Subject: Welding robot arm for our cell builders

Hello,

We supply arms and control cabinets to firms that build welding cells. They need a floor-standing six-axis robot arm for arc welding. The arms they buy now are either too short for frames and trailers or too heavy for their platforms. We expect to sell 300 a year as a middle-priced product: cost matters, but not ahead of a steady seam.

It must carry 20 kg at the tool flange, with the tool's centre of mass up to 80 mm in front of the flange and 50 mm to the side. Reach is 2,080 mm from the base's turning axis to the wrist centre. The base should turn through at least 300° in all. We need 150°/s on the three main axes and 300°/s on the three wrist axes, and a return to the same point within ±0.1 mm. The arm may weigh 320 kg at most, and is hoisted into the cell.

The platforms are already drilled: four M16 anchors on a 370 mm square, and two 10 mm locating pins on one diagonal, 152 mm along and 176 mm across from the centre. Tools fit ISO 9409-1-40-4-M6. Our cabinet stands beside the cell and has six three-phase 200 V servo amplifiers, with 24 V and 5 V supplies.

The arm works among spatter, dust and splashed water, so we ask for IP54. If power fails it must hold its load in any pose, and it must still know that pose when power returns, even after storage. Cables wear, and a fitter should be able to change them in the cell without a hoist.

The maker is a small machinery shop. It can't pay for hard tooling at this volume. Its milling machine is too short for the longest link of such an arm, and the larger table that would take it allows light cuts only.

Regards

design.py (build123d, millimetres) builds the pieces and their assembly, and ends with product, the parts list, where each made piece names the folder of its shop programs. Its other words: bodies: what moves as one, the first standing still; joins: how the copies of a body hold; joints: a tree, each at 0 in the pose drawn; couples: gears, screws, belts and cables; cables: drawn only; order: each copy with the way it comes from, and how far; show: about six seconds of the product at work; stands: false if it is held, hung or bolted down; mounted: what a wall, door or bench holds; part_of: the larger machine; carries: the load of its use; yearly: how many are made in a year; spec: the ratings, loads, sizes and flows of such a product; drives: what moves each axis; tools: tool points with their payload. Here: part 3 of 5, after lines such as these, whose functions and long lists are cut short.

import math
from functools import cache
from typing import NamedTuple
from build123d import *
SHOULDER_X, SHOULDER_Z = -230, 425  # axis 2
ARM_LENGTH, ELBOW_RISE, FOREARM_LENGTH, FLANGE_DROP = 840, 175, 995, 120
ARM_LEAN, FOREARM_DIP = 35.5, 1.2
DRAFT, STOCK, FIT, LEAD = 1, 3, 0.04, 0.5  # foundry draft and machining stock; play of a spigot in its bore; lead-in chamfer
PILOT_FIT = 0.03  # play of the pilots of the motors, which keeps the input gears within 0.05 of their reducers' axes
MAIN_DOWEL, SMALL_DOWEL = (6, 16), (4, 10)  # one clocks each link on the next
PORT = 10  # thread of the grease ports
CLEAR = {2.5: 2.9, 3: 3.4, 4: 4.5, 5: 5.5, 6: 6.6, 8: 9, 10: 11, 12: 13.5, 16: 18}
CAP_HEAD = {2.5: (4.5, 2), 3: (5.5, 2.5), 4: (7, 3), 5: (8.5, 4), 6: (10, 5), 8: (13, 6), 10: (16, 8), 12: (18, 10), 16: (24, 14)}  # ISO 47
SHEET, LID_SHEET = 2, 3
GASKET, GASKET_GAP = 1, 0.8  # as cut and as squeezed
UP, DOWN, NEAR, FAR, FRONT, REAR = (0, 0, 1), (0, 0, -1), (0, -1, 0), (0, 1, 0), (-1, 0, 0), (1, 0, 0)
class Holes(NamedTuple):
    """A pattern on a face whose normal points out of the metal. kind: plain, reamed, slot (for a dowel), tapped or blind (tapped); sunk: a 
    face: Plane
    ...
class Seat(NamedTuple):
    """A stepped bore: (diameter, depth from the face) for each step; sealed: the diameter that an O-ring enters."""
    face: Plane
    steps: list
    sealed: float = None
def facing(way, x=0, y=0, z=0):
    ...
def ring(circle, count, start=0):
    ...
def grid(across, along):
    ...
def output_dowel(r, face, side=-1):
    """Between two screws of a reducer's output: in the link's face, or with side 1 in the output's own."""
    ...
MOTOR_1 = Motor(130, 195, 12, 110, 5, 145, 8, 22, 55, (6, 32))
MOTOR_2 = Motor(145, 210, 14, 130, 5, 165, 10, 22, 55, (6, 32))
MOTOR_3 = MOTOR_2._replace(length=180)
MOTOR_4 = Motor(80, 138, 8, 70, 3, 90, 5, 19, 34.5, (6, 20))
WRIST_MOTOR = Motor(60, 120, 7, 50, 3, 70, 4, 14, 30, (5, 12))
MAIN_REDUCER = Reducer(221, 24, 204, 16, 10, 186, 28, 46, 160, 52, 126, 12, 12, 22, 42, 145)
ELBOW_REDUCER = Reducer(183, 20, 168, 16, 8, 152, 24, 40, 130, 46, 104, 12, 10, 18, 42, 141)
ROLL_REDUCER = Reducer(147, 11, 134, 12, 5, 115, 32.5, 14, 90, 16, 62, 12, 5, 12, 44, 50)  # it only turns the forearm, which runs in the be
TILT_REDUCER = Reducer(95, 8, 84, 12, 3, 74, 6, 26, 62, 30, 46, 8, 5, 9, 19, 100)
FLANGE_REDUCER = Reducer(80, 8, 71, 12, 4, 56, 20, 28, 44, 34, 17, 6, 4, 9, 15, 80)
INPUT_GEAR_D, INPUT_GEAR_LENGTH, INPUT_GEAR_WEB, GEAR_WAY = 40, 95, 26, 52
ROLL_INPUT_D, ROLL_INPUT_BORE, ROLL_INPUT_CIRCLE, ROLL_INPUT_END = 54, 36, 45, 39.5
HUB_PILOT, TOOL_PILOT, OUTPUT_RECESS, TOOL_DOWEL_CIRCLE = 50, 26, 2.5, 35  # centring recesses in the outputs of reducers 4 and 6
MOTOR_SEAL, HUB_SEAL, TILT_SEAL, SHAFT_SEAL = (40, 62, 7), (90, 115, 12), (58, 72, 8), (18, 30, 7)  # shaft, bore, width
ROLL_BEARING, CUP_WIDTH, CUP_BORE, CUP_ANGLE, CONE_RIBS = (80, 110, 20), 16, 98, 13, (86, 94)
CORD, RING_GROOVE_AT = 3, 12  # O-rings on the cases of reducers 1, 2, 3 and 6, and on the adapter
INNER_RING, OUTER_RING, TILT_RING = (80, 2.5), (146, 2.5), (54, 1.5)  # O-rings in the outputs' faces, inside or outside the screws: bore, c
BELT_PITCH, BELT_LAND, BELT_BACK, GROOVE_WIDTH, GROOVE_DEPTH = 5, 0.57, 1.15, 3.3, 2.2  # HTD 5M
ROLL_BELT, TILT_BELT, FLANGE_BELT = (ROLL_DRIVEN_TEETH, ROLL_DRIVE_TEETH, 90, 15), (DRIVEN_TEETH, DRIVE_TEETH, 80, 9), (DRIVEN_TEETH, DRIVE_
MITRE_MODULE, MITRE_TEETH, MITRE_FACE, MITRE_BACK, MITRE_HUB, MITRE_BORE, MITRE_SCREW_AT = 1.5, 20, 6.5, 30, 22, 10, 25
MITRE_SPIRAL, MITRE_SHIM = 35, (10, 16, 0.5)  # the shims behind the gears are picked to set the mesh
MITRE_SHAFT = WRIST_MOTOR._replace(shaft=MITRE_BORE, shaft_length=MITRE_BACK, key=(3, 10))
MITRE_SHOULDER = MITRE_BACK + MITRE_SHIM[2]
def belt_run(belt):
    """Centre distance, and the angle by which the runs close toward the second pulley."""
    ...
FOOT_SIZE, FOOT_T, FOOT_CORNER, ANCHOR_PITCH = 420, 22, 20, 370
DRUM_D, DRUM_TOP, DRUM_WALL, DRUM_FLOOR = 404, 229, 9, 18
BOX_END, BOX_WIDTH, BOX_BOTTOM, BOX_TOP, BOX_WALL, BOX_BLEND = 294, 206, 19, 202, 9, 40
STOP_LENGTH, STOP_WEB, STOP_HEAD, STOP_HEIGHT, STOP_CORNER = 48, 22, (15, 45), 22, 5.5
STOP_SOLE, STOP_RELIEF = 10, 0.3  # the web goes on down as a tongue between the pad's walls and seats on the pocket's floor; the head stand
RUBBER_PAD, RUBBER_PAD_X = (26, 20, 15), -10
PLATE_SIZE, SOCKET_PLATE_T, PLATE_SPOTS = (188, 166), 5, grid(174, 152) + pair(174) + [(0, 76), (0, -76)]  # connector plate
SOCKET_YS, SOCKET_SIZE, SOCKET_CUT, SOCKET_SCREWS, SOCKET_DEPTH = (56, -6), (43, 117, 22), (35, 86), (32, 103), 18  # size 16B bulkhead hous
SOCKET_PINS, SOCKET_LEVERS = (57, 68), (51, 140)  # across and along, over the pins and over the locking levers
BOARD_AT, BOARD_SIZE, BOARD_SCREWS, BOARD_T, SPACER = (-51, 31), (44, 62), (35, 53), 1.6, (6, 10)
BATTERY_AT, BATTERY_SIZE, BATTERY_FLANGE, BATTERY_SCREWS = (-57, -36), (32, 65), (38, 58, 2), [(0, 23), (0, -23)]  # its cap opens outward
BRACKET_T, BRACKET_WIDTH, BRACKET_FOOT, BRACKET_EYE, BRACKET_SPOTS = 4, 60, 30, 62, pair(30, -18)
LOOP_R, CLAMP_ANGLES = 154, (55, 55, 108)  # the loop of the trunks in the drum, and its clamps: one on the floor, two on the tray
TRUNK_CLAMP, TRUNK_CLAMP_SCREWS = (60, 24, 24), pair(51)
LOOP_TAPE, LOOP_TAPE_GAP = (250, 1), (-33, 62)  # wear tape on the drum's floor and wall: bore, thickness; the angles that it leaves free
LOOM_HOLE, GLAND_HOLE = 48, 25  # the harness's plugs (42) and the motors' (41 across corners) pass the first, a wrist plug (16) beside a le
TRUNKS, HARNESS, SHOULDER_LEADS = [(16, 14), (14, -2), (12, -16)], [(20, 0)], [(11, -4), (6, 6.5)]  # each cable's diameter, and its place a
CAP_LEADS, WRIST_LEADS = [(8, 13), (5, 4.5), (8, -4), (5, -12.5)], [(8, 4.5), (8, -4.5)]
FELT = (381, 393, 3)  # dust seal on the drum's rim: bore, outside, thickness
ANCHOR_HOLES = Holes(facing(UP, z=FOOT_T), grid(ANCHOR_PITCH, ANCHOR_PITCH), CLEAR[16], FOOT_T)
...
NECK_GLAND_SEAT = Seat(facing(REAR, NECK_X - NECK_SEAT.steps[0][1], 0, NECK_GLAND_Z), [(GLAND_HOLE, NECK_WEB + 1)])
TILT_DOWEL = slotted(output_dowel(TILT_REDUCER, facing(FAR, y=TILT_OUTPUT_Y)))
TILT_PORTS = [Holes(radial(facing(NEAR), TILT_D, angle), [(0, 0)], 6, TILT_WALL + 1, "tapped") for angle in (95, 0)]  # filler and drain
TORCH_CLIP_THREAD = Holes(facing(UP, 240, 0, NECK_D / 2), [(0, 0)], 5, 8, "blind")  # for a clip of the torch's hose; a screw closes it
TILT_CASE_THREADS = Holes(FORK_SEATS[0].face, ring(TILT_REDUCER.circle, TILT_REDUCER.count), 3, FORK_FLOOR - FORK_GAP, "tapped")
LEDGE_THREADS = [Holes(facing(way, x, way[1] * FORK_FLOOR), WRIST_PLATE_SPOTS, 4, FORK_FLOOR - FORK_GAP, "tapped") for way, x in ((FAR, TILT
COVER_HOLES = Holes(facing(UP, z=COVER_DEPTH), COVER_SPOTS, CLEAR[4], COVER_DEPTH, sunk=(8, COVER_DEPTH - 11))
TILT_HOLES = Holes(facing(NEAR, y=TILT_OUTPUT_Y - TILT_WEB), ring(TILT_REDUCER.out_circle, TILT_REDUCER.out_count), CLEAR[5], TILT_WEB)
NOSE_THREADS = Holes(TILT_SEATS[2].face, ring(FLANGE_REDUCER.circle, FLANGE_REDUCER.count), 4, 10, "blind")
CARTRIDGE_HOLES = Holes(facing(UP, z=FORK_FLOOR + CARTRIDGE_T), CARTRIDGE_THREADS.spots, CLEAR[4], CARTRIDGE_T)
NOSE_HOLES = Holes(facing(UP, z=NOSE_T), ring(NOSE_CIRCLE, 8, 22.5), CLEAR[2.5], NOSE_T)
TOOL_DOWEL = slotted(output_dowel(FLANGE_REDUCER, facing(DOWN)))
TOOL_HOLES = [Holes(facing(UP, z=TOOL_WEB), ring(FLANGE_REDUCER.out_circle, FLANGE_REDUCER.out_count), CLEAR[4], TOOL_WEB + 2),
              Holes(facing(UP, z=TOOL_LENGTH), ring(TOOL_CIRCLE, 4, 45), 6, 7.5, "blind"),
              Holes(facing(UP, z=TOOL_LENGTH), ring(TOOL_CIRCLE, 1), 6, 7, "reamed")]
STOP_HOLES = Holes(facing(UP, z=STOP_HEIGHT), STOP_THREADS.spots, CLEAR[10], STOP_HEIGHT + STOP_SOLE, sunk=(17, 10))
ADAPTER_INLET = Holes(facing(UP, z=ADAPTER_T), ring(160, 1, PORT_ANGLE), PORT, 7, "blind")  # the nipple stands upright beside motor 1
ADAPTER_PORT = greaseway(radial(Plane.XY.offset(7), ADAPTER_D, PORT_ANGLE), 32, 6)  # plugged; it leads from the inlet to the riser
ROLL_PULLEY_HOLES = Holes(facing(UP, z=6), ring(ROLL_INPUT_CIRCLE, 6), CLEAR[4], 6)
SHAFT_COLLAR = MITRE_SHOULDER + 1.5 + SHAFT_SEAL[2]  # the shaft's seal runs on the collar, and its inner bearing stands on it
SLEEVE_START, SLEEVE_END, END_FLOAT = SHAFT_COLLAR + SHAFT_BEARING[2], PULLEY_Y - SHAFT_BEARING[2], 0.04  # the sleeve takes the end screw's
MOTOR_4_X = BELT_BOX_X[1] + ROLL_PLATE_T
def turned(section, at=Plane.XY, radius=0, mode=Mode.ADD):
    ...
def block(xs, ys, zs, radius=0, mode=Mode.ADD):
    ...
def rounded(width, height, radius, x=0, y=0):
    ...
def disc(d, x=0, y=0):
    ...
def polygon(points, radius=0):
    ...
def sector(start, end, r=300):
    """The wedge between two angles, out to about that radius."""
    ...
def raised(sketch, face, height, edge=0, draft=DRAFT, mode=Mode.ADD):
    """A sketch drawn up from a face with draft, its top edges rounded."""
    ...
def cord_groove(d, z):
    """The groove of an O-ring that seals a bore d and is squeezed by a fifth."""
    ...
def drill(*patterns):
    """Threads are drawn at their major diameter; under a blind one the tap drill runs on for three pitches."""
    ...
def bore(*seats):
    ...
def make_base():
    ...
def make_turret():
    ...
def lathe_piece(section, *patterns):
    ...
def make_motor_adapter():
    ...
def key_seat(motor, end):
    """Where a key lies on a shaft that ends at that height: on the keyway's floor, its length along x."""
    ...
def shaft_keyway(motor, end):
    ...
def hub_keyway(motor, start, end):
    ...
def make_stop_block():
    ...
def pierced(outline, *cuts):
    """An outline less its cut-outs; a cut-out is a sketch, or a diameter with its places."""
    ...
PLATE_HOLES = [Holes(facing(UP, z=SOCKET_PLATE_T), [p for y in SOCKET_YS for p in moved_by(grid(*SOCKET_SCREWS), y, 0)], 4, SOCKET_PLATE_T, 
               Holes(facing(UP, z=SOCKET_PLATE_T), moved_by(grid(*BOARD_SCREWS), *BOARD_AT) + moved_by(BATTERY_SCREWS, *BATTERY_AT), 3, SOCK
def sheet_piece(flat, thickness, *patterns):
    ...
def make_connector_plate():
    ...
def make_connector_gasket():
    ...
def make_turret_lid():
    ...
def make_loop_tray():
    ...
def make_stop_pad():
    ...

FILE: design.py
def make_cable_bracket():
    """An angle whose foot lies toward -y and whose upright carries the harness's socket."""
    top, t = BRACKET_EYE + BRACKET_WIDTH / 2, BRACKET_T
    with BuildPart() as bracket:
        with BuildSketch(Plane.YZ) as side:
            add(polygon([(-BRACKET_FOOT, 0), (t, 0), (t, top), (0, top), (0, t), (-BRACKET_FOOT, t)]))
            for corner, radius in (((t, 0), 2 * t), ((0, t), t)):
                fillet(side.vertices().sort_by_distance(corner)[0], radius)
        extrude(amount=BRACKET_WIDTH / 2, both=True)
        fillet(bracket.edges().filter_by(Axis.Y).group_by(Axis.Z)[-1] + bracket.edges().filter_by(Axis.Z).group_by(Axis.Y)[0], 6)
        drill(Holes(facing(UP, z=t), BRACKET_SPOTS, CLEAR[5], t), Holes(facing(NEAR), [(0, BRACKET_EYE)], LOOM_HOLE, t), BRACKET_THREADS)
    return bracket.part


def make_battery_board():
    return sheet_piece(pierced(rounded(*BOARD_SIZE, 2), (3.2, grid(*BOARD_SCREWS))), BOARD_T)


# ================================================================ bought units
def rotor_section(motor, gap=0):
    """From the encoder's end forward: shaft, brake disc, magnet core, shaft."""
    shaft, core = motor.shaft + 4 + gap, motor.frame // 2 - 2 + 10 * gap
    end, brake, rear, front = (-round(part * motor.length) for part in (0.8, 0.66, 0.55, 0.14))
    swellings = [corner for start, stop in ((brake - 4 - gap, brake + gap), (rear - gap, front + gap)) for corner in ((shaft, start), (core, start), (core, stop), (shaft, stop))]
    return [(0, end - gap), (shaft, end - gap), *swellings, (shaft, motor.pilot_length)]


def motor_face(motor):
    """Pilot, screw holes and the room in which the rotor turns."""
    turned([(0, 0), (motor.pilot - PILOT_FIT, 0), (motor.pilot - PILOT_FIT, motor.pilot_length, LEAD), (2 * motor.shaft, motor.pilot_length), (2 * motor.shaft, motor.pilot_length - 1), (0, motor.pilot_length - 1)])
    turned([(0, motor.pilot_length), *rotor_section(motor, 0.1)[::-1]], mode=Mode.SUBTRACT)
    drill(Holes(Plane.XY, ring(motor.circle, 4, 45), CLEAR[motor.screw], motor.flange))


def round_motor(motor):
    """Finned frame, end bell with four tie-bolt lugs, finned encoder cap; both plugs look along +x."""
    back, bell, half = -motor.length, -motor.length + 68, motor.frame / 2
    with BuildPart() as stator:
        with BuildSketch():
            Rectangle(motor.frame, motor.frame)
            Circle(half + 22, mode=Mode.INTERSECT)
        extrude(amount=-motor.flange)
        with BuildSketch(Plane.XY.offset(-motor.flange)):
            Circle(half - 7)
            with PolarLocations(half - 5, 40, 4.5):
                Rectangle(7, 4)
            with PolarLocations(half - 2, 4, -28):
                Rectangle(13, 11)
        extrude(amount=bell + motor.flange)
        turned([(0, bell), (motor.frame - 2, bell, 1), (motor.frame - 2, back + 42, 3), (104, back + 40), (100, back + 32), (72, back + 32), (70, back, 2), (0, back)])
        with BuildSketch(Plane.XY.offset(bell)):
            with PolarLocations(half, 4, -28):
                RectangleRounded(17, 15, 3)
        extrude(amount=-24)
        with BuildSketch(Plane.XY.offset(back + 32)):
            with PolarLocations(37, 30, 6):
                Rectangle(7, 3)
        extrude(amount=-27)
        block((28, 64), (-13, 13), (back + 2, back + 34), 2)  # encoder plug
        block((half - 8, half + 9), (-4, 22), (back + 42, bell + 4), 3)  # power and brake plug
        raised(rounded(16, 52, 1), facing(UP, z=back), 0.6, draft=0, mode=Mode.SUBTRACT)  # sunk panel
        drill(Holes(facing(DOWN, z=bell - 24), ring(2 * half + 4, 4, 28), 6, 3))
        motor_face(motor)
    return stator.part


def square_motor(motor, cap, cap_length, plugs):
    """Extruded frame with ribs and corner reliefs, and an encoder cap; plugs are boxes."""
    half, relief = motor.frame / 2, motor.frame / 2 - motor.circle / 8**0.5 + CAP_HEAD[motor.screw][0] / 2 + 1
    back = -motor.length
    with BuildPart() as stator:
        raised(rounded(motor.frame, motor.frame, half / 8), facing(DOWN), motor.flange, draft=0)
        with BuildSketch(Plane.XY.offset(-motor.flange)) as frame:
            Rectangle(motor.frame, motor.frame)
            with Locations(*grid(motor.frame, motor.frame)):
                RectangleRounded(2 * relief, 2 * relief, relief / 3, mode=Mode.SUBTRACT)
        extrude(amount=back + cap_length + motor.flange)
        raised(rounded(cap, cap, cap / 6), facing(DOWN, z=back + cap_length), cap_length, edge=cap / 20, draft=0)
        pitch = motor.frame / 13
        for start, end, side in ((-motor.flange - 2, back + cap_length + 6, half), (back + cap_length - 2, back, cap / 2)):  # ribs to both sides of a flat land
            with BuildSketch(Plane.XY.offset(start)):
                with PolarLocations(side, 4):
                    with Locations(*[(0, s * pitch * k) for s in (1, -1) for k in ((1.6, 2.6, 3.6) if side == half else (0.5, 1.5, 2.5))]):
                        Rectangle(pitch * 0.8, pitch / 2)
            extrude(amount=end - start, mode=Mode.SUBTRACT)
        for plug in plugs:
            block(*plug, 1.5)
        motor_face(motor)
    return stator.part


def end_thread(motor):
    return Holes(Plane.XY.offset(motor.shaft_length), [(0, 0)], 6 if motor.shaft > 20 else 5, 16 if motor.shaft > 20 else 12)


def motor_shaft(motor):
    with BuildPart() as rotor:
        turned([*rotor_section(motor), (motor.shaft - 0.02, motor.pilot_length), (motor.shaft - 0.02, motor.shaft_length, LEAD), (0, motor.shaft_length)])
        shaft_keyway(motor, motor.shaft_length)
        drill(end_thread(motor))
    return rotor.part


def make_key(motor):
    with BuildPart() as key:
        with BuildSketch():
            SlotOverall(motor.key[1], motor.key[0])
        extrude(amount=motor.key[0])
    return key.part

def main_bearing(r, gap=0):
    """The row of rollers that holds the output in the case, as a collar."""
    d, low, high = round(1.07 * r.out_d) + 2 * gap, round(0.3 * r.top) - gap, round(0.7 * r.top) + gap
    return [(r.out_d - 2, low), (d, low), (d, high), (r.out_d - 2, high)]


def reducer_case(r, groove=False, nose=False):
    spigot = r.body - FIT  # h7 in an H7 seat
    upper = NOSE_D if nose else spigot
    with BuildPart() as case:
        turned([(r.bore, -r.depth), (spigot, -r.depth, 1), (spigot, 0), (r.od, 0, LEAD), (r.od, r.flange, LEAD), (upper, r.flange), (upper, r.top, LEAD), (r.out_d + 0.1, r.top), (r.out_d + 0.1, 2), (r.bore, 2)])
        if r is ROLL_REDUCER:
            drill(STANDOFF_THREADS)
        else:
            turned(main_bearing(r, 0.05), mode=Mode.SUBTRACT)
        drill(Holes(Plane.XY.offset(r.flange), ring(r.circle, r.count), CLEAR[r.screw], r.flange))
        if groove:
            turned(cord_groove(r.body, -RING_GROOVE_AT), mode=Mode.SUBTRACT)
        if nose:
            turned([(r.out_d + 0.1, r.top), (NOSE_PILOT - FIT, r.top), (NOSE_PILOT - FIT, r.top + 1.5, 0.3), (r.out_d + 0.1, r.top + 1.5)])
            drill(NOSE_CASE_THREADS)
    return case.part


def output_threads(r):
    return Holes(Plane.XY.offset(r.out - OUTPUT_RECESS * (r is FLANGE_REDUCER)), ring(r.out_circle, r.out_count), r.out_screw, r.out_thread)


def reducer_output(r, *o_rings, hollow=True, recess=0):
    inner = r.bore if hollow else 0
    with BuildPart() as output:
        turned([(inner, 2.1), (r.out_d - FIT, 2.1), (r.out_d - FIT, r.out, LEAD), (inner, r.out)])
        if r is not ROLL_REDUCER:
            turned(main_bearing(r))
        for d, cord in o_rings:
            floor, narrow, wide = r.out - 0.8 * cord, d - 0.3 * cord, d + 2.3 * cord
            turned([(narrow, floor), (wide, floor), (wide, r.out), (narrow, r.out)], mode=Mode.SUBTRACT)
        if recess:
            bore(Seat(Plane.XY.offset(r.out), [(recess, OUTPUT_RECESS)]))
        drill(output_threads(r), output_dowel(r, Plane.XY.offset(r.out), 1))
    return output.part


def make_input_gear():
    """The cycloidal reducers' input gear, bored for the motor shaft; its teeth are not drawn."""
    start, seat = MOTOR_2.pilot_length, MOTOR_2.shaft_length
    end = start + INPUT_GEAR_LENGTH
    with BuildPart() as gear:
        turned([(MOTOR_2.shaft, start, LEAD), (INPUT_GEAR_D, start), (INPUT_GEAR_D, end, 2), (11, end), (11, seat + INPUT_GEAR_WEB), (CLEAR[6], seat + INPUT_GEAR_WEB), (CLEAR[6], seat), (MOTOR_2.shaft, seat)])
        hub_keyway(MOTOR_2, start, seat)
    return gear.part


NOSE_CASE_THREADS = Holes(Plane.XY.offset(FLANGE_REDUCER.top), NOSE_HOLES.spots, 2.5, 6)
ROLL_INPUT_THREADS = Holes(facing(DOWN, z=-ROLL_INPUT_END), ROLL_PULLEY_HOLES.spots, 4, 7)
TILT_INPUT_END = PULLEY_END - 0.5 - FORK_FLOOR - TILT_REDUCER.flange
TILT_INPUT_THREAD = Holes(Plane.XY.offset(TILT_INPUT_END), [(0, 0)], 5, 12)


def make_roll_input():
    r = ROLL_REDUCER
    return lathe_piece([(ROLL_INPUT_BORE, -ROLL_INPUT_END), (ROLL_INPUT_D - FIT, -ROLL_INPUT_END, LEAD), (ROLL_INPUT_D - FIT, -r.depth - 0.1), (r.bore - 0.1, -r.depth - 0.1), (r.bore - 0.1, r.out - 4), (ROLL_INPUT_BORE, r.out - 4)], ROLL_INPUT_THREADS)


def make_tilt_input():
    shoulder = PULLEY_Y - FORK_FLOOR - TILT_REDUCER.flange
    with BuildPart() as shaft:
        turned([(0, -2), (TILT_REDUCER.bore - 0.1, -2), (TILT_REDUCER.bore - 0.1, shoulder), (WRIST_MOTOR.shaft - 0.02, shoulder), (WRIST_MOTOR.shaft - 0.02, TILT_INPUT_END, LEAD), (0, TILT_INPUT_END)])
        shaft_keyway(WRIST_MOTOR, TILT_INPUT_END)
        drill(TILT_INPUT_THREAD)
    return shaft.part


def make_flange_input():
    with BuildPart() as shaft:
        turned([(0, 14), (MITRE_BORE - 0.02, 14, LEAD), (MITRE_BORE - 0.02, MITRE_SHOULDER), (FLANGE_REDUCER.bore - 0.1, MITRE_SHOULDER), (FLANGE_REDUCER.bore - 0.1, 2 - NOSE_Z), (0, 2 - NOSE_Z)])
        shaft_keyway(MITRE_SHAFT, MITRE_BACK)
    return shaft.part


MITRE_THREAD = Holes(facing(REAR, MITRE_HUB / 2, 0, MITRE_SCREW_AT), [(0, 0)], 4, MITRE_HUB / 2)


def make_mitre_gear(hand):
    """Spiral bevel gear with its cone's apex at the origin; a tooth's heel lies on +x."""
    m, pitch, k = MITRE_MODULE, MITRE_MODULE * MITRE_TEETH / 2, 0.5**0.5
    toe, root = 1 - MITRE_FACE * k / pitch, 1.25 * m * k
    flank = [(-1.4 * m, 0.86 * m), (-0.7 * m, 0.85 * m), (0, 0.73 * m), (0.5 * m, 0.55 * m), (m, 0.3 * m)]  # height above the pitch cone, half thickness
    heel = [Vector(math.sqrt((pitch + h * k) ** 2 - w * w), s * w, pitch - h * k) for s in (1, -1) for h, w in flank[::s]]
    middle = Vector(pitch, 0, pitch)
    heel = [p * (middle.dot(middle) / p.dot(middle)) for p in heel]
    twist = hand * math.degrees(math.tan(math.radians(MITRE_SPIRAL)) / k)
    tooth = Solid.make_loft([Wire.make_polygon([(p * f).rotate(Axis.Z, twist * math.log(f)) for p in heel]) for f in (toe, toe**0.5, 1)])
    with BuildPart() as gear:
        turned([(MITRE_BORE, toe * (pitch + root)), (2 * toe * (pitch - root), toe * (pitch + root)), (2 * (pitch - root), pitch + root), (MITRE_HUB + 4, pitch + 3), (MITRE_HUB, pitch + 3), (MITRE_HUB, MITRE_BACK, LEAD), (MITRE_BORE, MITRE_BACK)])
        with PolarLocations(0, MITRE_TEETH):
            add(tooth)
        hub_keyway(MITRE_SHAFT, 0, MITRE_BACK)
        drill(MITRE_THREAD)
    return gear.part


def belt_point(belt, s, h):
    """The point s along the loop, clockwise from the top of the first pulley, and h outside the pitch line."""
    (centres, a), (r1, r2) = belt_run(belt), (n * BELT_PITCH / math.tau for n in belt[:2])
    run, wrap = centres * math.cos(a), r2 * (math.pi - 2 * a)
    if s < run:
        return (r1 + h) * math.sin(a) + s * math.cos(a), (r1 + h) * math.cos(a) - s * math.sin(a)
    if s < run + wrap:
        t = math.pi / 2 - a - (s - run) / r2
        return centres + (r2 + h) * math.cos(t), (r2 + h) * math.sin(t)
    s -= run + wrap
    if s < run:
        return centres + (r2 + h) * math.sin(a) - s * math.cos(a), -(r2 + h) * math.cos(a) - s * math.sin(a)
    t = a - math.pi / 2 - (s - run) / r1
    return (r1 + h) * math.cos(t), (r1 + h) * math.sin(t)


def groove_angles(belt):
    """How far each pulley is turned for a groove to take a tooth of the belt."""
    centres, a = belt_run(belt)
    top = 90 - math.degrees(a)
    return top + 180 / belt[0], top + (centres * math.cos(a) / BELT_PITCH - 0.5) % 1 * 360 / belt[1]


def make_belt(belt):
    tooth = [(-1.5, 0), (-1.3, 1.1), (-0.5, 1.95), (0.5, 1.95), (1.3, 1.1), (1.5, 0)]
    inside = [belt_point(belt, (k + 0.5) * BELT_PITCH + u, 0.02 - BELT_LAND - h) for k in range(belt[2]) for u, h in tooth]
    (centres, a), (r1, r2) = belt_run(belt), (n * BELT_PITCH / math.tau + BELT_BACK for n in belt[:2])
    one, two = (r1 * math.sin(a), r1 * math.cos(a)), (centres + r2 * math.sin(a), r2 * math.cos(a))
    with BuildPart() as band:
        with BuildLine() as back:
            Line(one, two)
            ThreePointArc(two, (centres + r2, 0), (two[0], -two[1]))
            Line((two[0], -two[1]), (one[0], -one[1]))
            ThreePointArc((one[0], -one[1]), (-r1, 0), one)
        extrude(Face(back.wire(), [Wire.make_polygon(inside)]), belt[3], dir=UP)
    return band.part


def bearing_ring(size, outer):
    bore_d, od, width = size
    wall = 0.33 * (od - bore_d)
    inside, outside = (od - wall, od) if outer else (bore_d, bore_d + wall)
    with BuildPart() as race:
        turned([(inside, 0, 0.3), (outside, 0, 0.3), (outside, width, 0.3), (inside, width, 0.3)])
        gap = 0 if outer else 0.05  # the sealed row of balls runs in the inner ring's groove
        track = [(bore_d + 0.7 * wall - 2 * gap, 0.35 * width - gap), (od - wall, 0.35 * width - gap), (od - wall, 0.65 * width + gap), (bore_d + 0.7 * wall - 2 * gap, 0.65 * width + gap)]
        turned(track, mode=Mode.ADD if outer else Mode.SUBTRACT)
        if outer:
            turned([(bore_d + wall + 0.1, 0.5), (inside + 1, 0.5), (inside + 1, width - 0.5), (bore_d + wall + 0.1, width - 0.5)])
    return race.part


def raceway(z, play=0):
    return CUP_BORE + 2 * z * math.tan(math.radians(CUP_ANGLE)) - play, z


def make_bearing_cup():
    """Its back stands on z = 0."""
    return lathe_piece([raceway(0), (ROLL_BEARING[1], 0, 1), (ROLL_BEARING[1], CUP_WIDTH, 0.3), raceway(CUP_WIDTH)])


def make_bearing_cone():
    """The inner ring, with its rollers as a collar."""
    (bore_d, _, width), (front, back) = ROLL_BEARING, CONE_RIBS
    return lathe_piece([(bore_d, 0, 0.3), (front, 0), (front, 2), raceway(2, 0.04), raceway(CUP_WIDTH, 0.04), (back, CUP_WIDTH + 1), (back, width), (bore_d, width, 1)])


def make_shaft_seal(size):
    d, od, w = size
    h = od - d
    return lathe_piece([(d + 0.3 * h, 0), (od, 0, 0.6), (od, w, 0.6), (d + 0.74 * h, w), (d + 0.74 * h, 0.3 * w), (d + 0.4 * h, 0.3 * w), (d + 0.45 * h, 0.9 * w), (d + 0.25 * h, 0.95 * w), (d, 0.72 * w), (d + 0.27 * h, 0.28 * w)])


def make_o_ring(d, cord):
    with BuildPart() as o_ring:
        Torus((d + cord) / 2, cord / 2)
    return o_ring.part


def cable_bores(cables, top):
    return [Holes(Plane.XY.offset(top), [(x, 0)], d, 50) for d, x in cables]


def make_grommet(hole, panel, cables):
    """Slit to go round its cables, which it grips once it sits in the panel."""
    top = panel + 2.2
    return lathe_piece([(0, -2.2), (hole + 7, -2.2, 0.8), (hole + 7, 0), (hole, 0), (hole, panel), (hole + 7, panel), (hole + 7, top, 0.8), (0, top)], *cable_bores(cables, top))


def make_guide_grommet():
    """Its long, flared bore leaves the harness free to turn, so that the twist spreads to the clip in the middle of the arm."""
    top, bore_d = SHEET + 3, HARNESS[0][0] + 1
    return lathe_piece([(bore_d + 8, -10), (LOOM_HOLE - 10, -10), (LOOM_HOLE + 7, -3), (LOOM_HOLE + 7, 0), (LOOM_HOLE, 0), (LOOM_HOLE, SHEET), (LOOM_HOLE + 7, SHEET), (LOOM_HOLE + 7, top),
                        (LOOM_HOLE - 10, top + 7), (bore_d + 8, top + 7), (bore_d, top), (bore_d, -3)])


def make_bung(hole, length, cables):
    """A slit rubber plug, 2 wider than its cast hole; its collar stands on z = 0."""
    return lathe_piece([(0, -length), (hole + 2, -length, 2), (hole + 2, 0), (hole + 7, 0), (hole + 7, 3, 1), (0, 3)], *cable_bores(cables, 3))


STANDOFF_BORE = Holes(facing(UP, z=STANDOFF_L), [(0, 0)], STANDOFF_M, STANDOFF_DEPTH)
STANDOFF_TIP = Holes(facing(UP, z=-1.5 * STANDOFF_PITCH), [(0, 0)], STANDOFF_M, STANDOFF_STUD - 1.5 * STANDOFF_PITCH)
TRUNK_CLAMP_HOLES = Holes(facing(UP, z=TRUNK_CLAMP[2]), TRUNK_CLAMP_SCREWS, CLEAR[4], TRUNK_CLAMP[2])
GLAND_HOLES = Holes(facing(UP, z=GLAND_FLANGE[2]), GLAND_SCREWS, CLEAR[4], GLAND_FLANGE[2])
BULKHEAD_HOLES = Holes(facing(UP, z=BULKHEAD[1]), BULKHEAD_SPOTS, CLEAR[4], BULKHEAD[1])
WRIST_SOCKET_THREADS = Holes(facing(DOWN, z=-JUNCTION_DEPTH - WRIST_NOSE[1]), WRIST_SOCKETS, *WRIST_NOSE)


def make_trunk_clamp():
    """Its screws draw two ribbed halves shut on the trunks, which run along y; it is drawn shut."""
    length, width, height = TRUNK_CLAMP
    with BuildPart() as clamp:
        raised(rounded(length, width, 3), Plane.XY, height, draft=0)
        drill(TRUNK_CLAMP_HOLES, *(Holes(facing(NEAR, y=-width / 2), [(x, height / 2)], d, width) for d, x in TRUNKS))
    return clamp.part


def make_lead_gland():
    """Its halves close round the leads after their plugs have passed, and its insert grips them against pull and twist; it is drawn shut."""
    (length, width, t), (d, top) = GLAND_FLANGE, GLAND_BODY
    with BuildPart() as gland:
        with BuildSketch():
            SlotOverall(length, width)
        extrude(amount=t)
        turned([(0, -GLAND_PLATE_T), (GLAND_HOLE - 0.4, -GLAND_PLATE_T, LEAD), (GLAND_HOLE - 0.4, t), (d, t), (d, top, 1), (0, top)])
        drill(GLAND_HOLES, *cable_bores(WRIST_LEADS, top))
    return gland.part


def bulkhead(*section):
    """A square flange on z = 0, and the turned body through it."""
    with BuildPart() as body:
        raised(rounded(BULKHEAD[0], BULKHEAD[0], 7), Plane.XY, BULKHEAD[1], draft=0)
        turned([(0, section[0][1]), *section, (0, section[-1][1])])
        drill(BULKHEAD_HOLES)
    return body.part


SOCKET_MOUTH, JUNCTION_MOUTH = -BRACKET_T - BULKHEAD_COLLAR, BULKHEAD[1] + BULKHEAD_COLLAR  # where the harness's plugs seat


def make_harness_socket():
    """On the tail of the turret's junction; its thread looks through the bracket."""
    (d, length), (shell, back) = HARNESS_NOSE, SOCKET_SHELL
    return bulkhead((d, SOCKET_MOUTH - length, 1), (d, SOCKET_MOUTH), (LOOM_HOLE - 1, SOCKET_MOUTH, LEAD), (LOOM_HOLE - 1, 1), (shell, 1), (shell, back - 8), (HARNESS[0][0] + 6, back))


def make_elbow_junction():
    """Outside it takes the harness's plug. Inside are the sockets of the wrist's leads, and the leads of motors 3 and 4 are potted in."""
    d, length = HARNESS_NOSE
    with BuildPart() as junction:
        add(bulkhead((LOOM_HOLE - 1, -JUNCTION_DEPTH, 1), (LOOM_HOLE - 1, JUNCTION_MOUTH, LEAD), (d, JUNCTION_MOUTH), (d, JUNCTION_MOUTH + length, 1)))
        for spot in WRIST_SOCKETS:
            raised(disc(WRIST_NOSE[0], *spot), facing(DOWN, z=-JUNCTION_DEPTH), WRIST_NOSE[1], edge=LEAD, draft=0)
    return junction.part


def make_cable_plug(size, nose, lead):
    """Keyed; its mouth is on z = 0. Coupling nut, shell, and the clamp that grips the cable's jacket."""
    (d, length), (thread, deep) = size, nose
    return lathe_piece([(thread, 0), (d, 0, 0.3), (d, 0.4 * length, LEAD), (0.85 * d, 0.4 * length), (0.85 * d, 0.7 * length), (0.75 * d, length, LEAD), (lead, length), (lead, 0.8 * length), (0, 0.8 * length), (0, deep + 1), (thread, deep + 1)])


def make_standoff():
    up, down = (Align.CENTER, Align.CENTER, Align.MIN), (Align.CENTER, Align.CENTER, Align.MAX)
    with BuildPart() as standoff:
        Cylinder(0.59 * STANDOFF_AF, STANDOFF_L, align=up)
        chamfer(standoff.edges().filter_by(GeomType.CIRCLE), 0.08 * STANDOFF_AF)  # turned ends, which cut the hexagon's corners
        with BuildSketch():
            RegularPolygon(STANDOFF_AF / 2, 6, major_radius=False, rotation=30)
        extrude(amount=STANDOFF_L, mode=Mode.INTERSECT)
        with Locations((0, 0, STANDOFF_L)):
            Cylinder(STANDOFF_M / 2, STANDOFF_DEPTH, align=down, mode=Mode.SUBTRACT)  # female thread, at its major diameter
        Cylinder(STANDOFF_M / 2 - 0.65 * STANDOFF_PITCH, 1.5 * STANDOFF_PITCH, align=down)  # undercut
        with Locations((0, 0, -1.5 * STANDOFF_PITCH)):
            Cylinder(STANDOFF_M / 2, STANDOFF_STUD - 1.5 * STANDOFF_PITCH, align=down)  # stud
        chamfer(standoff.edges().group_by(Axis.Z)[0], 0.6 * STANDOFF_PITCH)
    return standoff.part


def make_earth_terminal():
    """The wire leaves along +x."""
    (hole, palm, t), (bore_d, tube, start, end) = EARTH_TERMINAL, EARTH_BARREL
    with BuildPart() as terminal:
        raised(disc(palm), Plane.XY, t, draft=0)
        block((0, start + 1), (-tube / 2, tube / 2), (0, t))
        turned([(0, start), (tube, start, 0.5), (tube, end), (bore_d, end), (bore_d, start + 1), (0, start + 1)], facing(REAR, z=tube / 2 + 0.1))
        drill(Holes(Plane.XY.offset(t), [(0, 0)], hole, t))
    return terminal.part


CLIP_HOLE = Holes(Plane.XY.offset(2), [(0, 0)], CLEAR[5], 2)


def make_clip():
    """Its screw is at the origin, and the harness runs along y."""
    band, width, reach = CLIP
    r = HARNESS[0][0] / 2
    with BuildPart() as clip:
        with BuildSketch(Plane.XZ):
            with Locations((-reach, 0)):
                Rectangle(reach + 6, CLIP_HOLE.depth, align=(Align.MIN, Align.MIN))
            with Locations((-reach, r + band)):
                Circle(r + band - 0.1)
                Circle(r, mode=Mode.SUBTRACT)
        extrude(amount=width / 2, both=True)
        drill(CLIP_HOLE)
    return clip.part


def make_loop_tape():
    (bore_d, t), inner = LOOP_TAPE, DRUM_D - 2 * DRUM_WALL
    foot, top = DRUM_FLOOR + 7, DRUM_TOP - 5
    low, high = (inner - 0.1 - 9 * (z - DRUM_FLOOR) / (DRUM_TOP + 20 - DRUM_FLOOR) for z in (foot, top))
    with BuildPart() as tape:
        turned([(bore_d, DRUM_FLOOR), (low - 14, DRUM_FLOOR), (low, foot), (high, top), (high - 2 * t, top), (low - 2 * t, foot + t / 2), (low - 14 - t, DRUM_FLOOR + t), (bore_d, DRUM_FLOOR + t)])
        raised(sector(*LOOP_TAPE_GAP), Plane.XY, BOX_TOP - 4, draft=0, mode=Mode.SUBTRACT)
    return tape.part


def make_tube_fitting():
    with BuildPart() as fitting:
        turned([(8, -8), (PORT, -8, LEAD), (PORT, 0), (16, 0), (16, 19), (13, 19), (13, 21), (17, 21), (17, 22), (10, 22), (10, 4), (8, 4)])
        with BuildSketch():
            RegularPolygon(8.5, 6, major_radius=False)
            Circle(7, mode=Mode.SUBTRACT)
        extrude(amount=9)
    return fitting.part


def make_socket():
    width, length, high = SOCKET_SIZE
    with BuildPart() as socket:
        raised(rounded(width, length, 4), Plane.XY, 5, draft=0)
        raised(rounded(width, SOCKET_CUT[1] + 7, 5), Plane.XY, high, draft=0)
        raised(rounded(SOCKET_CUT[0] - 1, SOCKET_CUT[1] - 1, 3), facing(DOWN), SOCKET_DEPTH, draft=0)
        for s in (1, -1):  # a locking lever at each end, swung open
            across, along = SOCKET_LEVERS
            raised(disc(7), facing(REAR, -SOCKET_PINS[0] / 2, s * SOCKET_PINS[1] / 2, 12), SOCKET_PINS[0], draft=0)
            with BuildSketch(Plane.XY.offset(8)):
                with Locations((0, s * (along / 2 - 21))):
                    RectangleRounded(across, 42, 3)
                with Locations((0, s * (along / 2 - 34))):
                    Rectangle(width + 2, 50, mode=Mode.SUBTRACT)
            extrude(amount=8)
        raised(rounded(*SOCKET_CUT, 3), Plane.XY.offset(high - 10), 10, draft=0, mode=Mode.SUBTRACT)
        with Locations((0, 0, high - 10)):
            with GridLocations(6.5, 7.5, 4, 10):
                Hole(1.3, 8)
        drill(Holes(Plane.XY.offset(5), grid(*SOCKET_SCREWS), CLEAR[4], 5))
    return socket.part


JUNCTION_HOLES = Holes(Plane.XY.offset(JUNCTION[2]), JUNCTION_SCREWS, CLEAR[4], JUNCTION[2], sunk=(8, 5))


def make_junction():
    with BuildPart() as junction:
        raised(rounded(*JUNCTION[:2], 8), Plane.XY, JUNCTION[2], edge=4, draft=0)
        drill(JUNCTION_HOLES)
    return junction.part


def make_inline_plug(d, length, lead):
    """A mated pair on a lead along z: the coupling nut, and to each side a shell and its cord grip."""
    half = [(d, length / 8, LEAD), (0.85 * d, length / 8), (0.85 * d, 0.3 * length), (0.65 * d, length / 2), (lead, length / 2)]
    return lathe_piece([(size, -z, *edge) for size, z, *edge in half[::-1]] + half)


BATTERY_HOLES = Holes(facing(UP, z=BATTERY_FLANGE[2]), BATTERY_SCREWS, CLEAR[3], BATTERY_FLANGE[2])


def make_battery():
    """The holder lies behind the plate; a coin turns its cap."""
    (d, length), t = BATTERY_SIZE, BATTERY_FLANGE[2]
    with BuildPart() as holder:
        turned([(0, -length), (d, -length, 1), (d, t + 3, 1), (0, t + 3)])
        raised(rounded(*BATTERY_FLANGE[:2], 12), Plane.XY, t, draft=0)
        block((-10, 10), (-1.2, 1.2), (t + 1, t + 4), mode=Mode.SUBTRACT)
        drill(BATTERY_HOLES)
    return holder.part


def make_dowel(d, length):
    return lathe_piece([(0, 0), (d, 0, d / 10), (d, length, d / 10), (0, length)])


def make_eye_bolt():
    with BuildPart() as bolt:  # DIN 580 M12
        turned([(0, -20.5), (12, -20.5, 1), (12, 0), (30, 0), (30, 4.5), (8, 10), (0, 10)])
        with Locations(Location((0, 0, 26), (90, 0, 0))):
            Torus(21, 6)
    return bolt.part


def make_swivel_eye():
    """Its ring turns on the screw, whose head lies inside it."""
    with BuildPart() as eye:
        turned([(0, -18), (12, -18, 1), (12, 0), (30, 0), (30, 12, 1), (18, 12), (18, 17), (0, 17)])
        with Locations(Location((0, 0, 30), (90, 0, 0))):
            Torus(21, 6)
        with BuildSketch(Plane.XY.offset(17)):
            RegularPolygon(5, 6, major_radius=False)
        extrude(amount=-6, mode=Mode.SUBTRACT)
    return eye.part


def make_grease_nipple():
    with BuildPart() as nipple:  # DIN 71412 A
        turned([(2.5, -5.5), (PORT, -5.5, 0.6), (PORT, 3), (4.9, 4.4), (4.9, 5.8), (6.5, 6.8), (6.5, 7.9), (3.2, 10.5), (2, 10.5), (2, 10), (0, 10.5), (0, 3), (2.5, 3)])
        with BuildSketch():
            RegularPolygon(5.5, 6, major_radius=False, rotation=30)
            Circle(1.25, mode=Mode.SUBTRACT)
        extrude(amount=3)
    return nipple.part


def make_washer(bore_d, od, thickness):
    return lathe_piece([(bore_d, 0), (od, 0), (od, thickness), (bore_d, thickness)])


def make_buffer():
    return lathe_piece([(0, -11), (8, -11, LEAD), (8, 0), (BUFFER[0], 0), (BUFFER[0], BUFFER[1], 3), (0, BUFFER[1])])


@cache
def make_screw(standard, d, length):
    head, key = CAP_HEAD[d]
    with BuildPart() as screw:
        if standard == "ISO4026":
            top, key = 0, d / 2
            turned([(0, -length), (d, -length, 0.4), (d, 0), (0, 0)])
        elif standard == "ISO7380":
            top, key = 0.55 * d, 0.6 * d
            turned([(0, -length), (d, -length, 0.4), (d, 0), (1.9 * d, 0), (1.9 * d, 0.4), (1.5 * d, 0.35 * d), (0.8 * d, top), (0, top)])
        else:
            top = d
            turned([(0, -length), (d, -length, 0.4), (d, 0), (head, 0), (head, top, d / 10), (0, top)])
        with BuildSketch(Plane.XY.offset(top)):
            RegularPolygon(key / 2, 6, major_radius=False)
        extrude(amount=-0.5 * d, mode=Mode.SUBTRACT)
    return screw.part


# ================================================================ places
GROUND = Location()
ARM = Location((SHOULDER_X, 0, SHOULDER_Z), (0, ARM_LEAN, 0))
ELBOW = Location((ARM * Pos(0, 0, ARM_LENGTH)).position, (0, -FOREARM_DIP, 0))
WRIST = ELBOW * Pos(-FOREARM_LENGTH, 0, ELBOW_RISE)


def on(frame, face, lift=0, turn=0):
    return frame * face.location * Location((0, 0, lift), (0, 0, turn))


def over(frame, holes, lift=0):
    """The places of the screws in a pattern, their heads so far above its face, or in its counterbores."""
    return [on(frame, holes.face) * Pos(x, y, lift - (holes.sunk[1] if holes.sunk else 0)) for x, y in holes.spots]


def behind_flange(place, motor, washer=0):
    return over(place, Holes(facing(DOWN), ring(motor.circle, 4, 45), motor.screw, 0), motor.flange + washer)


FLIP = Rot(180, 0, 0)
PLATE = on(GROUND, BOX_THREADS.face, GASKET_GAP)
BOARD = PLATE * Pos(*BOARD_AT, -SPACER[1]) * FLIP
BATTERY = PLATE * Pos(*BATTERY_AT, SOCKET_PLATE_T)
STOP = on(GROUND, STOP_THREADS.face, STOP_SOLE)
BRACKET = on(GROUND, WALL_THREADS.face)
HARNESS_SOCKET = on(BRACKET, BRACKET_THREADS.face)
CASES = [on(GROUND, PEDESTAL_SEAT.face), on(GROUND, CASE_2_THREADS.face), on(ELBOW, CASE_3_THREADS.face)]
OUTPUTS = [CASES[0], on(ARM, facing(FAR, y=CASE_2_Y)), on(ARM, facing(FAR, 0, CASE_3_Y, ARM_LENGTH))]
FACE_RINGS = [place * Pos(0, 0, r.out - 0.3 * INNER_RING[1]) for place, r in zip(OUTPUTS, (MAIN_REDUCER, MAIN_REDUCER, ELBOW_REDUCER))]
EARTHS = [on(GROUND, BASE_EARTH.face, turn=180), on(ARM, ARM_EARTH.face, turn=-90)]
TRUNK_BUNG, LEAD_BUNG = Pos(*HARNESS_HOLE[:2], TUB_FLOOR), on(GROUND, facing(FRONT, TUB_FRONT + 1, *LEAD_HOLE[:2]))
TRAY_TOP = DISC_HOLLOW[2] - TRAY_SPACER[1]
TRUNK_CLAMPS = [Rot(0, 0, angle) * Pos(LOOP_R, 0, z) for angle, z in zip(CLAMP_ANGLES, (DRUM_FLOOR, TRAY_TOP, TRAY_TOP))]
FITTINGS = [on(GROUND, PEDESTAL_PORT[0].face), on(GROUND, BOX_PORT.face, -BOX_PORT.depth) * FLIP]
CLIP_AT = on(ARM, CLIP_THREAD.face)
BUFFERS = over(ARM, BUFFER_THREAD) + over(GROUND, POST_THREAD) + [on(ELBOW, stop.face) for stop in ELBOW_STOPS]
ADAPTER_AT = on(GROUND, ADAPTER_THREADS.face)
NIPPLES = over(ADAPTER_AT, ADAPTER_INLET) + [on(ARM, thread.face) for thread, _ in ARM_INLETS]
BIG_MOTORS = [ADAPTER_AT * Pos(0, 0, ADAPTER_T) * FLIP, on(GROUND, MOTOR_2_SEAT.face, turn=-90) * FLIP, on(ELBOW, MOTOR_3_SEAT.face) * FLIP]
ARM_COVERS = [on(ARM, holes.face) for holes in (ROOT_THREADS, TIP_THREADS, *SLOT_THREADS)]
ROLL_CASE = on(ELBOW, ROLL_THREADS.face)
RING = on(ELBOW, ROLL_SEAT.face, RING_GAP)
HUB = ROLL_CASE * Pos(0, 0, ROLL_REDUCER.out)
ROLL_BEARINGS = [HUB * Pos(0, 0, CUP_BACKS[0]), HUB * Pos(0, 0, CUP_BACKS[1]) * FLIP]
TUBE = HUB * Pos(0, 0, HUB_LENGTH)
LINER_AT = HUB * Pos(0, 0, HUB_FLOOR - LINER_LENGTH)
CAP = on(ELBOW, CAP_THREADS.face)
JUNCTIONS = [on(GROUND, JUNCTION_THREADS.face), on(ELBOW, JUNCTION_SEAT.face)]

HARNESS_PLUGS = [HARNESS_SOCKET * Pos(0, 0, SOCKET_MOUTH) * FLIP, JUNCTIONS[1] * Pos(0, 0, JUNCTION_MOUTH)]
WRIST_PLUGS = over(JUNCTIONS[1], WRIST_SOCKET_THREADS, -WRIST_NOSE[1])
STANDOFFS = over(ROLL_CASE, STANDOFF_THREADS)
GLAND_PLATE_AT = on(ROLL_CASE, STANDOFF_THREADS.face, STANDOFF_L)
GLANDS = [on(GLAND_PLATE_AT, GLAND_PLATE_THREADS.face), on(WRIST, NECK_GLAND_SEAT.face)]
ROLL_PLATE = on(ELBOW, ROLL_PLATE_THREADS.face)
ROLL_BELT_AT = on(ELBOW, facing(REAR, ROLL_BELT_END + (ROLL_FACE - ROLL_BELT[3]) / 2, 0, ELBOW_RISE), turn=180)
ROLL_TURNS = groove_angles(ROLL_BELT)
ROLL_WHEEL = on(ELBOW, facing(REAR, ROLL_SEAT_X + ROLL_INPUT_END, 0, ELBOW_RISE), turn=180 + ROLL_TURNS[0])
ROLL_INPUT = ROLL_WHEEL * Pos(0, 0, -ROLL_INPUT_END) * FLIP
MOTOR_4_AT = ROLL_PLATE * Location((0, 0, ROLL_PLATE_T), (0, 0, -90)) * FLIP
ROTOR_4 = ROLL_PLATE * Location((0, 0, ROLL_PLATE_T), (0, 0, 180 + ROLL_TURNS[1])) * FLIP
SIDES = [on(WRIST, facing(way)) for way in (FAR, NEAR)]  # z points out of the fork: axis 5's belt, then axis 6's
WRIST_BELTS = (TILT_BELT, FLANGE_BELT)
WRIST_PLATES = [side * Pos(belt_run(belt)[0], 0, FORK_FLOOR) for side, belt in zip(SIDES, WRIST_BELTS)]
WRIST_MOTORS = [plate * Rot(0, 0, turn) for plate, turn in zip(WRIST_PLATES, (-90, 90))]
WRIST_ROTORS = [plate * Rot(0, 0, groove_angles(belt)[1]) for plate, belt in zip(WRIST_PLATES, WRIST_BELTS)]
WRIST_SHAFTS = [side * Rot(0, 0, groove_angles(belt)[0]) for side, belt in zip(SIDES, WRIST_BELTS)]
WRIST_COVERS = [side * Pos(0, 0, FORK_Y + GASKET_GAP) for side in SIDES]
TILT_CASE = SIDES[0] * Pos(0, 0, FORK_FLOOR + TILT_REDUCER.flange) * FLIP
TILT_INPUT = WRIST_SHAFTS[0] * Pos(0, 0, FORK_FLOOR + TILT_REDUCER.flange)
FLANGE_CASE = on(WRIST, NOSE_THREADS.face)
FLANGE_INPUT = on(WRIST, facing(DOWN), turn=180 + 180 / MITRE_TEETH - groove_angles(FLANGE_BELT)[0])
MITRES = [WRIST_SHAFTS[1], FLANGE_INPUT]
NOSE = FLANGE_CASE * Pos(0, 0, FLANGE_REDUCER.top)
TOOL = FLANGE_CASE * Pos(0, 0, FLANGE_REDUCER.out)
PULLEY_ENDS = [ROTOR_4 * Pos(0, 0, MOTOR_4_X - ROLL_BELT_END), *(rotor * Pos(0, 0, PULLEY_END - FORK_FLOOR) for rotor in WRIST_ROTORS), *(shaft * Pos(0, 0, PULLEY_END) for shaft in WRIST_SHAFTS)]
PULLEY_BODIES = ["motor 4", "motor 5", "motor 6", "input 5", "cross shaft"]
MAIN_DOWELS = [over(frame, holes, -MAIN_DOWEL[1] / 2)[0] for frame, holes in zip((GROUND, ARM, ARM), (TURRET_DOWEL, *ARM_DOWELS))]
SMALL_DOWELS = [over(frame, holes, -SMALL_DOWEL[1] / 2)[0] for frame, holes in zip((HUB, HUB, WRIST, WRIST, TOOL), (*HUB_DOWELS, NECK_DOWEL, TILT_DOWEL, TOOL_DOWEL))]
POWER_PLUG, MOTOR_PLUG, SIGNAL_PLUG = (24, 70, 11), (22, 56, 11), (18, 50, 6)  # in-line plugs: diameter, length, lead
PLUG_AXES = [((22, -100, 384), (-2, 0, 2)), ((-48, -102, 498), (-1, 0, 2)), ((-47, -116, 440), (-1, 0, 2))]
PLUGS = [Plane(at, z_dir=way).location for at, way in PLUG_AXES]

# name: standard, thread, length, and for each joint the body that carries it and the places
# Cap screws are class 12.9. All but the earth screws go in with locking compound or thread sealant, which is no piece
CAP_SCREW = "ISO4762"
SCREWS = {
    "Anchor bolt": (CAP_SCREW, 16, FOOT_T + 3, [("base", over(GROUND, ANCHOR_HOLES, 3))]),  # they go on into the foundation and are drawn as far as the floor
    "Main case screw": (CAP_SCREW, 10, 40, [("base", over(GROUND, PEDESTAL_THREADS, MAIN_REDUCER.flange)), ("turret", over(GROUND, CASE_2_THREADS, MAIN_REDUCER.flange))]),
    "Main output screw": (CAP_SCREW, 12, 45, [("turret", over(GROUND, HUB_HOLES)), ("lower arm", over(ARM, ROOT_HOLES))]),
    "Connector plate screw": (CAP_SCREW, 5, 14, [("base", over(GROUND, BOX_THREADS, GASKET_GAP + SOCKET_PLATE_T))]),
    "Socket screw": (CAP_SCREW, 4, 10, [("base", over(PLATE, PLATE_HOLES[0], 5))]),
    "Board screw": (CAP_SCREW, 3, 16, [("base", [BOARD * Pos(x, y, BOARD_T) for x, y in grid(*BOARD_SCREWS)])]),
    "Battery screw": (CAP_SCREW, 3, 8, [("base", over(BATTERY, BATTERY_HOLES))]),
    "Stop screw": (CAP_SCREW, 10, 40, [("base", over(STOP, STOP_HOLES))]),
    "Bracket screw": (CAP_SCREW, 5, 10, [("turret", over(GROUND, WALL_THREADS, BRACKET_T))]),
    "Trunk clamp screw": (CAP_SCREW, 4, 30, [("base", over(TRUNK_CLAMPS[0], TRUNK_CLAMP_HOLES)), ("turret", [p for place in TRUNK_CLAMPS[1:] for p in over(place, TRUNK_CLAMP_HOLES)])]),
    "Floor plug": ("ISO4026", 8, 10, [("base", over(GROUND, FLOOR_CLAMPS)), ("turret", over(GROUND, BAY_CLAMPS)), ("lower arm", over(ARM, ROOT_CLAMPS) + over(ARM, TIP_CLAMPS))]),
    "Earth screw": (CAP_SCREW, 5, 10, [(body, [place * Pos(0, 0, EARTH_TERMINAL[2] + EARTH_WASHER[2])]) for body, place in zip(("base", "lower arm"), EARTHS)]),
    "Adapter screw": (CAP_SCREW, 8, 30, [("turret", over(GROUND, ADAPTER_THREADS, ADAPTER_T))]),
    "Motor 1 screw": (CAP_SCREW, 8, 20, [("turret", behind_flange(BIG_MOTORS[0], MOTOR_1))]),
    "Arm motor screw": (CAP_SCREW, 10, 30, [("turret", behind_flange(BIG_MOTORS[1], MOTOR_2)), ("elbow", behind_flange(BIG_MOTORS[2], MOTOR_3))]),
    "Input gear screw": (CAP_SCREW, 6, 40, [(f"motor {k + 1}", [place * Pos(0, 0, MOTOR_2.shaft_length + INPUT_GEAR_WEB)]) for k, place in enumerate(BIG_MOTORS)]),
    "Lid screw": (CAP_SCREW, 5, 10, [("turret", over(GROUND, LID_THREADS, LID_SHEET))]),
    "Junction screw": (CAP_SCREW, 4, 30, [("turret", over(JUNCTIONS[0], JUNCTION_HOLES))]),
    "Tray screw": (CAP_SCREW, 5, 70, [("turret", over(GROUND, TRAY_THREADS, TRAY_SPACER[1] + TRAY_T))]),
    "Clip screw": (CAP_SCREW, 5, 10, [("lower arm", over(CLIP_AT, CLIP_HOLE))]),
    "Bulkhead screw": (CAP_SCREW, 4, 12, [("turret", over(HARNESS_SOCKET, BULKHEAD_HOLES)), ("elbow", over(JUNCTIONS[1], BULKHEAD_HOLES))]),
    "Gland screw": (CAP_SCREW, 4, 10, [(body, over(place, GLAND_HOLES)) for body, place in zip(("elbow", "forearm"), GLANDS)]),
    "Standoff screw": (CAP_SCREW, 4, 10, [("elbow", over(ROLL_CASE, STANDOFF_THREADS, STANDOFF_L + GLAND_PLATE_T))]),
    "Lug screw": ("ISO7380", 3, 5, [("elbow", over(ELBOW, LUG_THREADS))]),
    "Drain plug": ("ISO4026", 10, 10, [("turret", over(GROUND, DRAIN_HOLE))]),
    "Vent plug": ("ISO4026", PORT, 10, [("base", over(GROUND, BOX_PORT)), ("turret", over(GROUND, CHEEK_PORT[0])), ("elbow", over(ELBOW, ELBOW_PORT[0]))]),
    "Grease plug": ("ISO4026", 6, 6, [("turret", over(ADAPTER_AT, ADAPTER_PORT[0], -0.5)), *(("tilt body", over(WRIST, port)) for port in TILT_PORTS)]),
    "Arm cover screw": (CAP_SCREW, 5, 8, [("lower arm", [p for holes in covers for p in over(ARM, holes, SHEET)]) for covers in ((ROOT_THREADS, TIP_THREADS), SLOT_THREADS)]),
    "Elbow case screw": (CAP_SCREW, 8, 35, [("elbow", over(ELBOW, CASE_3_THREADS, ELBOW_REDUCER.flange))]),
    "Elbow output screw": (CAP_SCREW, 10, 45, [("lower arm", over(ARM, TIP_HOLES))]),
    "Roll pulley screw": (CAP_SCREW, 4, 12, [("input 4", over(ROLL_WHEEL, ROLL_PULLEY_HOLES))]),
    "Ring screw": (CAP_SCREW, 5, 80, [("elbow", over(RING, RING_HOLES))]),
    "Hub screw": (CAP_SCREW, 5, 65, [("forearm", over(HUB, HUB_FLOOR_HOLES))]),
    "Liner screw": (CAP_SCREW, 3, 8, [("forearm", over(LINER_AT, LINER_HOLES))]),
    "Roll plate screw": (CAP_SCREW, 5, 14, [("elbow", over(ELBOW, ROLL_PLATE_THREADS, ROLL_PLATE_T))]),
    "Motor 4 screw": (CAP_SCREW, 5, 14, [("elbow", behind_flange(MOTOR_4_AT, MOTOR_4, 1))]),
    "Belt box screw": ("ISO7380", 4, 8, [("elbow", over(ELBOW, BELT_BOX_THREADS, SHEET))]),
    "Rear cap screw": (CAP_SCREW, 5, 16, [("elbow", over(CAP, CAP_HOLES))]),
    "Tube screw": (CAP_SCREW, 6, 40, [("forearm", over(TUBE, TUBE_HOLES))]),
    "Neck screw": (CAP_SCREW, 5, 20, [("forearm", over(TUBE, TUBE_END_HOLES))]),
    "Blanking screw": (CAP_SCREW, 5, 6, [("forearm", over(WRIST, TORCH_CLIP_THREAD))]),
    "Tilt case screw": (CAP_SCREW, 3, 16, [("forearm", over(WRIST, TILT_CASE_THREADS, TILT_REDUCER.flange))]),
    "Tilt output screw": (CAP_SCREW, 5, 16, [("tilt body", over(WRIST, TILT_HOLES))]),
    "Cartridge screw": (CAP_SCREW, 4, 16, [("forearm", over(SIDES[1], CARTRIDGE_HOLES))]),
    "Wrist motor screw": (CAP_SCREW, 4, 12, [("forearm", behind_flange(place, WRIST_MOTOR)) for place in WRIST_MOTORS]),
    "Wrist plate screw": (CAP_SCREW, 4, 12, [("forearm", over(WRIST, holes, PLATE_T)) for holes in LEDGE_THREADS]),
    "Pulley screw": ("ISO7380", 5, 12, [(body, [end * Pos(0, 0, PULLEY_DISC_T)]) for body, end in zip(PULLEY_BODIES, PULLEY_ENDS)]),
    "Wrist cover screw": (CAP_SCREW, 4, 20, [("forearm", over(place, COVER_HOLES)) for place in WRIST_COVERS]),
    "Mitre set screw": ("ISO4026", 4, 5, [(body, over(place, MITRE_THREAD)) for body, place in zip(("cross shaft", "input 6"), MITRES)]),
    "Flange case screw": (CAP_SCREW, 4, 16, [("tilt body", over(WRIST, NOSE_THREADS, FLANGE_REDUCER.flange))]),
    "Nose ring screw": (CAP_SCREW, 2.5, 10, [("tilt body", over(NOSE, NOSE_HOLES))]),
    "Tool flange screw": (CAP_SCREW, 4, 16, [("tool flange", over(TOOL, TOOL_HOLES[0]))]),
}


def copies(places, piece):
    return [place * piece for place in places]


def screws(name):
    *size, joints = SCREWS[name]
    return copies([place for _, places in joints for place in places], make_screw(*size))


def screw_joint(name, k):
    """The copies' names and places in one of a screw's joints."""
    joints = SCREWS[name][3]
    first = sum(len(places) for _, places in joints[:k])
    return [(f"{name}-{first + n + 1}", place) for n, place in enumerate(joints[k][1])]


if __name__ == "__main__":
    MOTOR_1_PLUGS = [((-76, -60), (-40, -10), (-150, -120)), ((44, 56), (22, 40), (-180, -160))]
    MOTOR_4_PLUGS = [((38, 52), (-11, 11), (-80, -52)), ((36, 54), (-12, 12), (-134, -104))]
    WRIST_OUTLET = [((28, 34), (-9, 23), (-92, -70)), ((30, 38), (17, 28), (-91, -69))]
    SHAFT_BEARINGS = [SIDES[1] * Pos(0, 0, z) for z in (SHAFT_COLLAR, SLEEVE_END)]
    assembly = Compound(children=[
        GROUND * make_base(),  # Base-1
        *copies(over(GROUND, ANCHOR_HOLES), make_washer(17, 30, 3)),  # Anchor washer
        on(GROUND, BOX_THREADS.face) * make_connector_gasket(),  # Connector gasket-1
        PLATE * make_connector_plate(),  # Connector plate-1
        PLATE * Pos(SOCKET_YS[0], 0, SOCKET_PLATE_T) * make_socket(),  # Power socket-1
        PLATE * Pos(SOCKET_YS[1], 0, SOCKET_PLATE_T) * make_socket(),  # Signal socket-1
        *copies([BOARD * Pos(x, y, -SPACER[1]) for x, y in grid(*BOARD_SCREWS)], make_washer(3.2, *SPACER)),  # Board spacer
        BOARD * make_battery_board(),  # Battery board-1
        BATTERY * make_battery(),  # Battery-1
        STOP * make_stop_block(),  # Stop block-1
        *copies([on(STOP, facing(way, RUBBER_PAD_X, way[1] * STOP_WEB / 2, STOP_HEIGHT / 2)) for way in (NEAR, FAR)], make_stop_pad()),  # Stop pad
        BRACKET * make_cable_bracket(),  # Cable bracket-1
        *copies(TRUNK_CLAMPS, make_trunk_clamp()),  # Trunk clamp
        HARNESS_SOCKET * make_harness_socket(),  # Harness socket-1
        *copies(HARNESS_PLUGS, make_cable_plug(HARNESS_PLUG, HARNESS_NOSE, HARNESS[0][0])),  # Harness plug
        TRUNK_BUNG * make_bung(HARNESS_HOLE[2], 15, TRUNKS),  # Trunk bung-1
        LEAD_BUNG * make_bung(LEAD_HOLE[2], 20, SHOULDER_LEADS),  # Lead bung-1
        Pos(0, 0, DRUM_TOP) * make_washer(*FELT),  # Dust seal-1
        GROUND * make_loop_tape(),  # Loop tape-1
        *copies(FITTINGS, make_tube_fitting()),  # Tube fitting
        *copies(EARTHS, make_earth_terminal()),  # Earth terminal
        *copies([p * Pos(0, 0, EARTH_TERMINAL[2]) for p in EARTHS], make_washer(*EARTH_WASHER)),  # Earth washer
        *copies(MAIN_DOWELS, make_dowel(*MAIN_DOWEL)),  # Main dowel
        *copies(SMALL_DOWELS, make_dowel(*SMALL_DOWEL)),  # Small dowel
        *copies(CASES[:2], reducer_case(MAIN_REDUCER, groove=True)),  # Main reducer case
        *copies(OUTPUTS[:2], reducer_output(MAIN_REDUCER, INNER_RING, OUTER_RING)),  # Main reducer output
        *copies(BIG_MOTORS[:2], make_input_gear()),  # Main input gear
        *copies([p * Pos(0, 0, -RING_GROOVE_AT) for p in CASES[:2]], make_o_ring(MAIN_REDUCER.body - 1.6 * CORD, CORD)),  # Main O-ring
        FACE_RINGS[0] * make_o_ring(*OUTER_RING),  # Turret O-ring-1
        *copies(FACE_RINGS[1:], make_o_ring(*INNER_RING)),  # Arm O-ring
        ADAPTER_AT * Pos(0, 0, -ADAPTER_SPIGOT / 2) * make_o_ring(ADAPTER_PILOT - 1.6 * CORD, CORD),  # Adapter O-ring-1
        GROUND * make_turret(),  # Turret-1
        *copies(over(GROUND, TRAY_THREADS), make_washer(5.3, *TRAY_SPACER)),  # Tray spacer
        Pos(0, 0, TRAY_TOP - TRAY_T) * make_loop_tray(),  # Loop tray-1
        ADAPTER_AT * make_motor_adapter(),  # Motor adapter-1
        *copies([p * Pos(0, 0, MOTOR_2.pilot_length + 2) for p in BIG_MOTORS], make_shaft_seal(MOTOR_SEAL)),  # Motor seal
        BIG_MOTORS[0] * square_motor(MOTOR_1, 96, 40, MOTOR_1_PLUGS),  # Motor 1 stator-1
        BIG_MOTORS[0] * motor_shaft(MOTOR_1),  # Motor 1 rotor-1
        BIG_MOTORS[1] * round_motor(MOTOR_2),  # Motor 2 stator-1
        BIG_MOTORS[1] * motor_shaft(MOTOR_2),  # Motor 2 rotor-1
        *copies([on(p, key_seat(MOTOR_2, MOTOR_2.shaft_length)) for p in BIG_MOTORS], make_key(MOTOR_2)),  # Input gear key
        on(GROUND, LID_THREADS.face) * make_turret_lid(),  # Turret lid-1
        *copies(over(GROUND, EYE_THREADS)[:2], make_eye_bolt()),  # Eye bolt
        *copies(over(GROUND, EYE_THREADS)[2:], make_swivel_eye()),  # Swivel eye
        *copies(NIPPLES, make_grease_nipple()),  # Grease nipple
        JUNCTIONS[0] * make_junction(),  # Harness junction-1
        PLUGS[0] * make_inline_plug(*POWER_PLUG),  # Power plug-1
        PLUGS[1] * make_inline_plug(*MOTOR_PLUG),  # Motor plug-1
        PLUGS[2] * make_inline_plug(*SIGNAL_PLUG),  # Signal plug-1
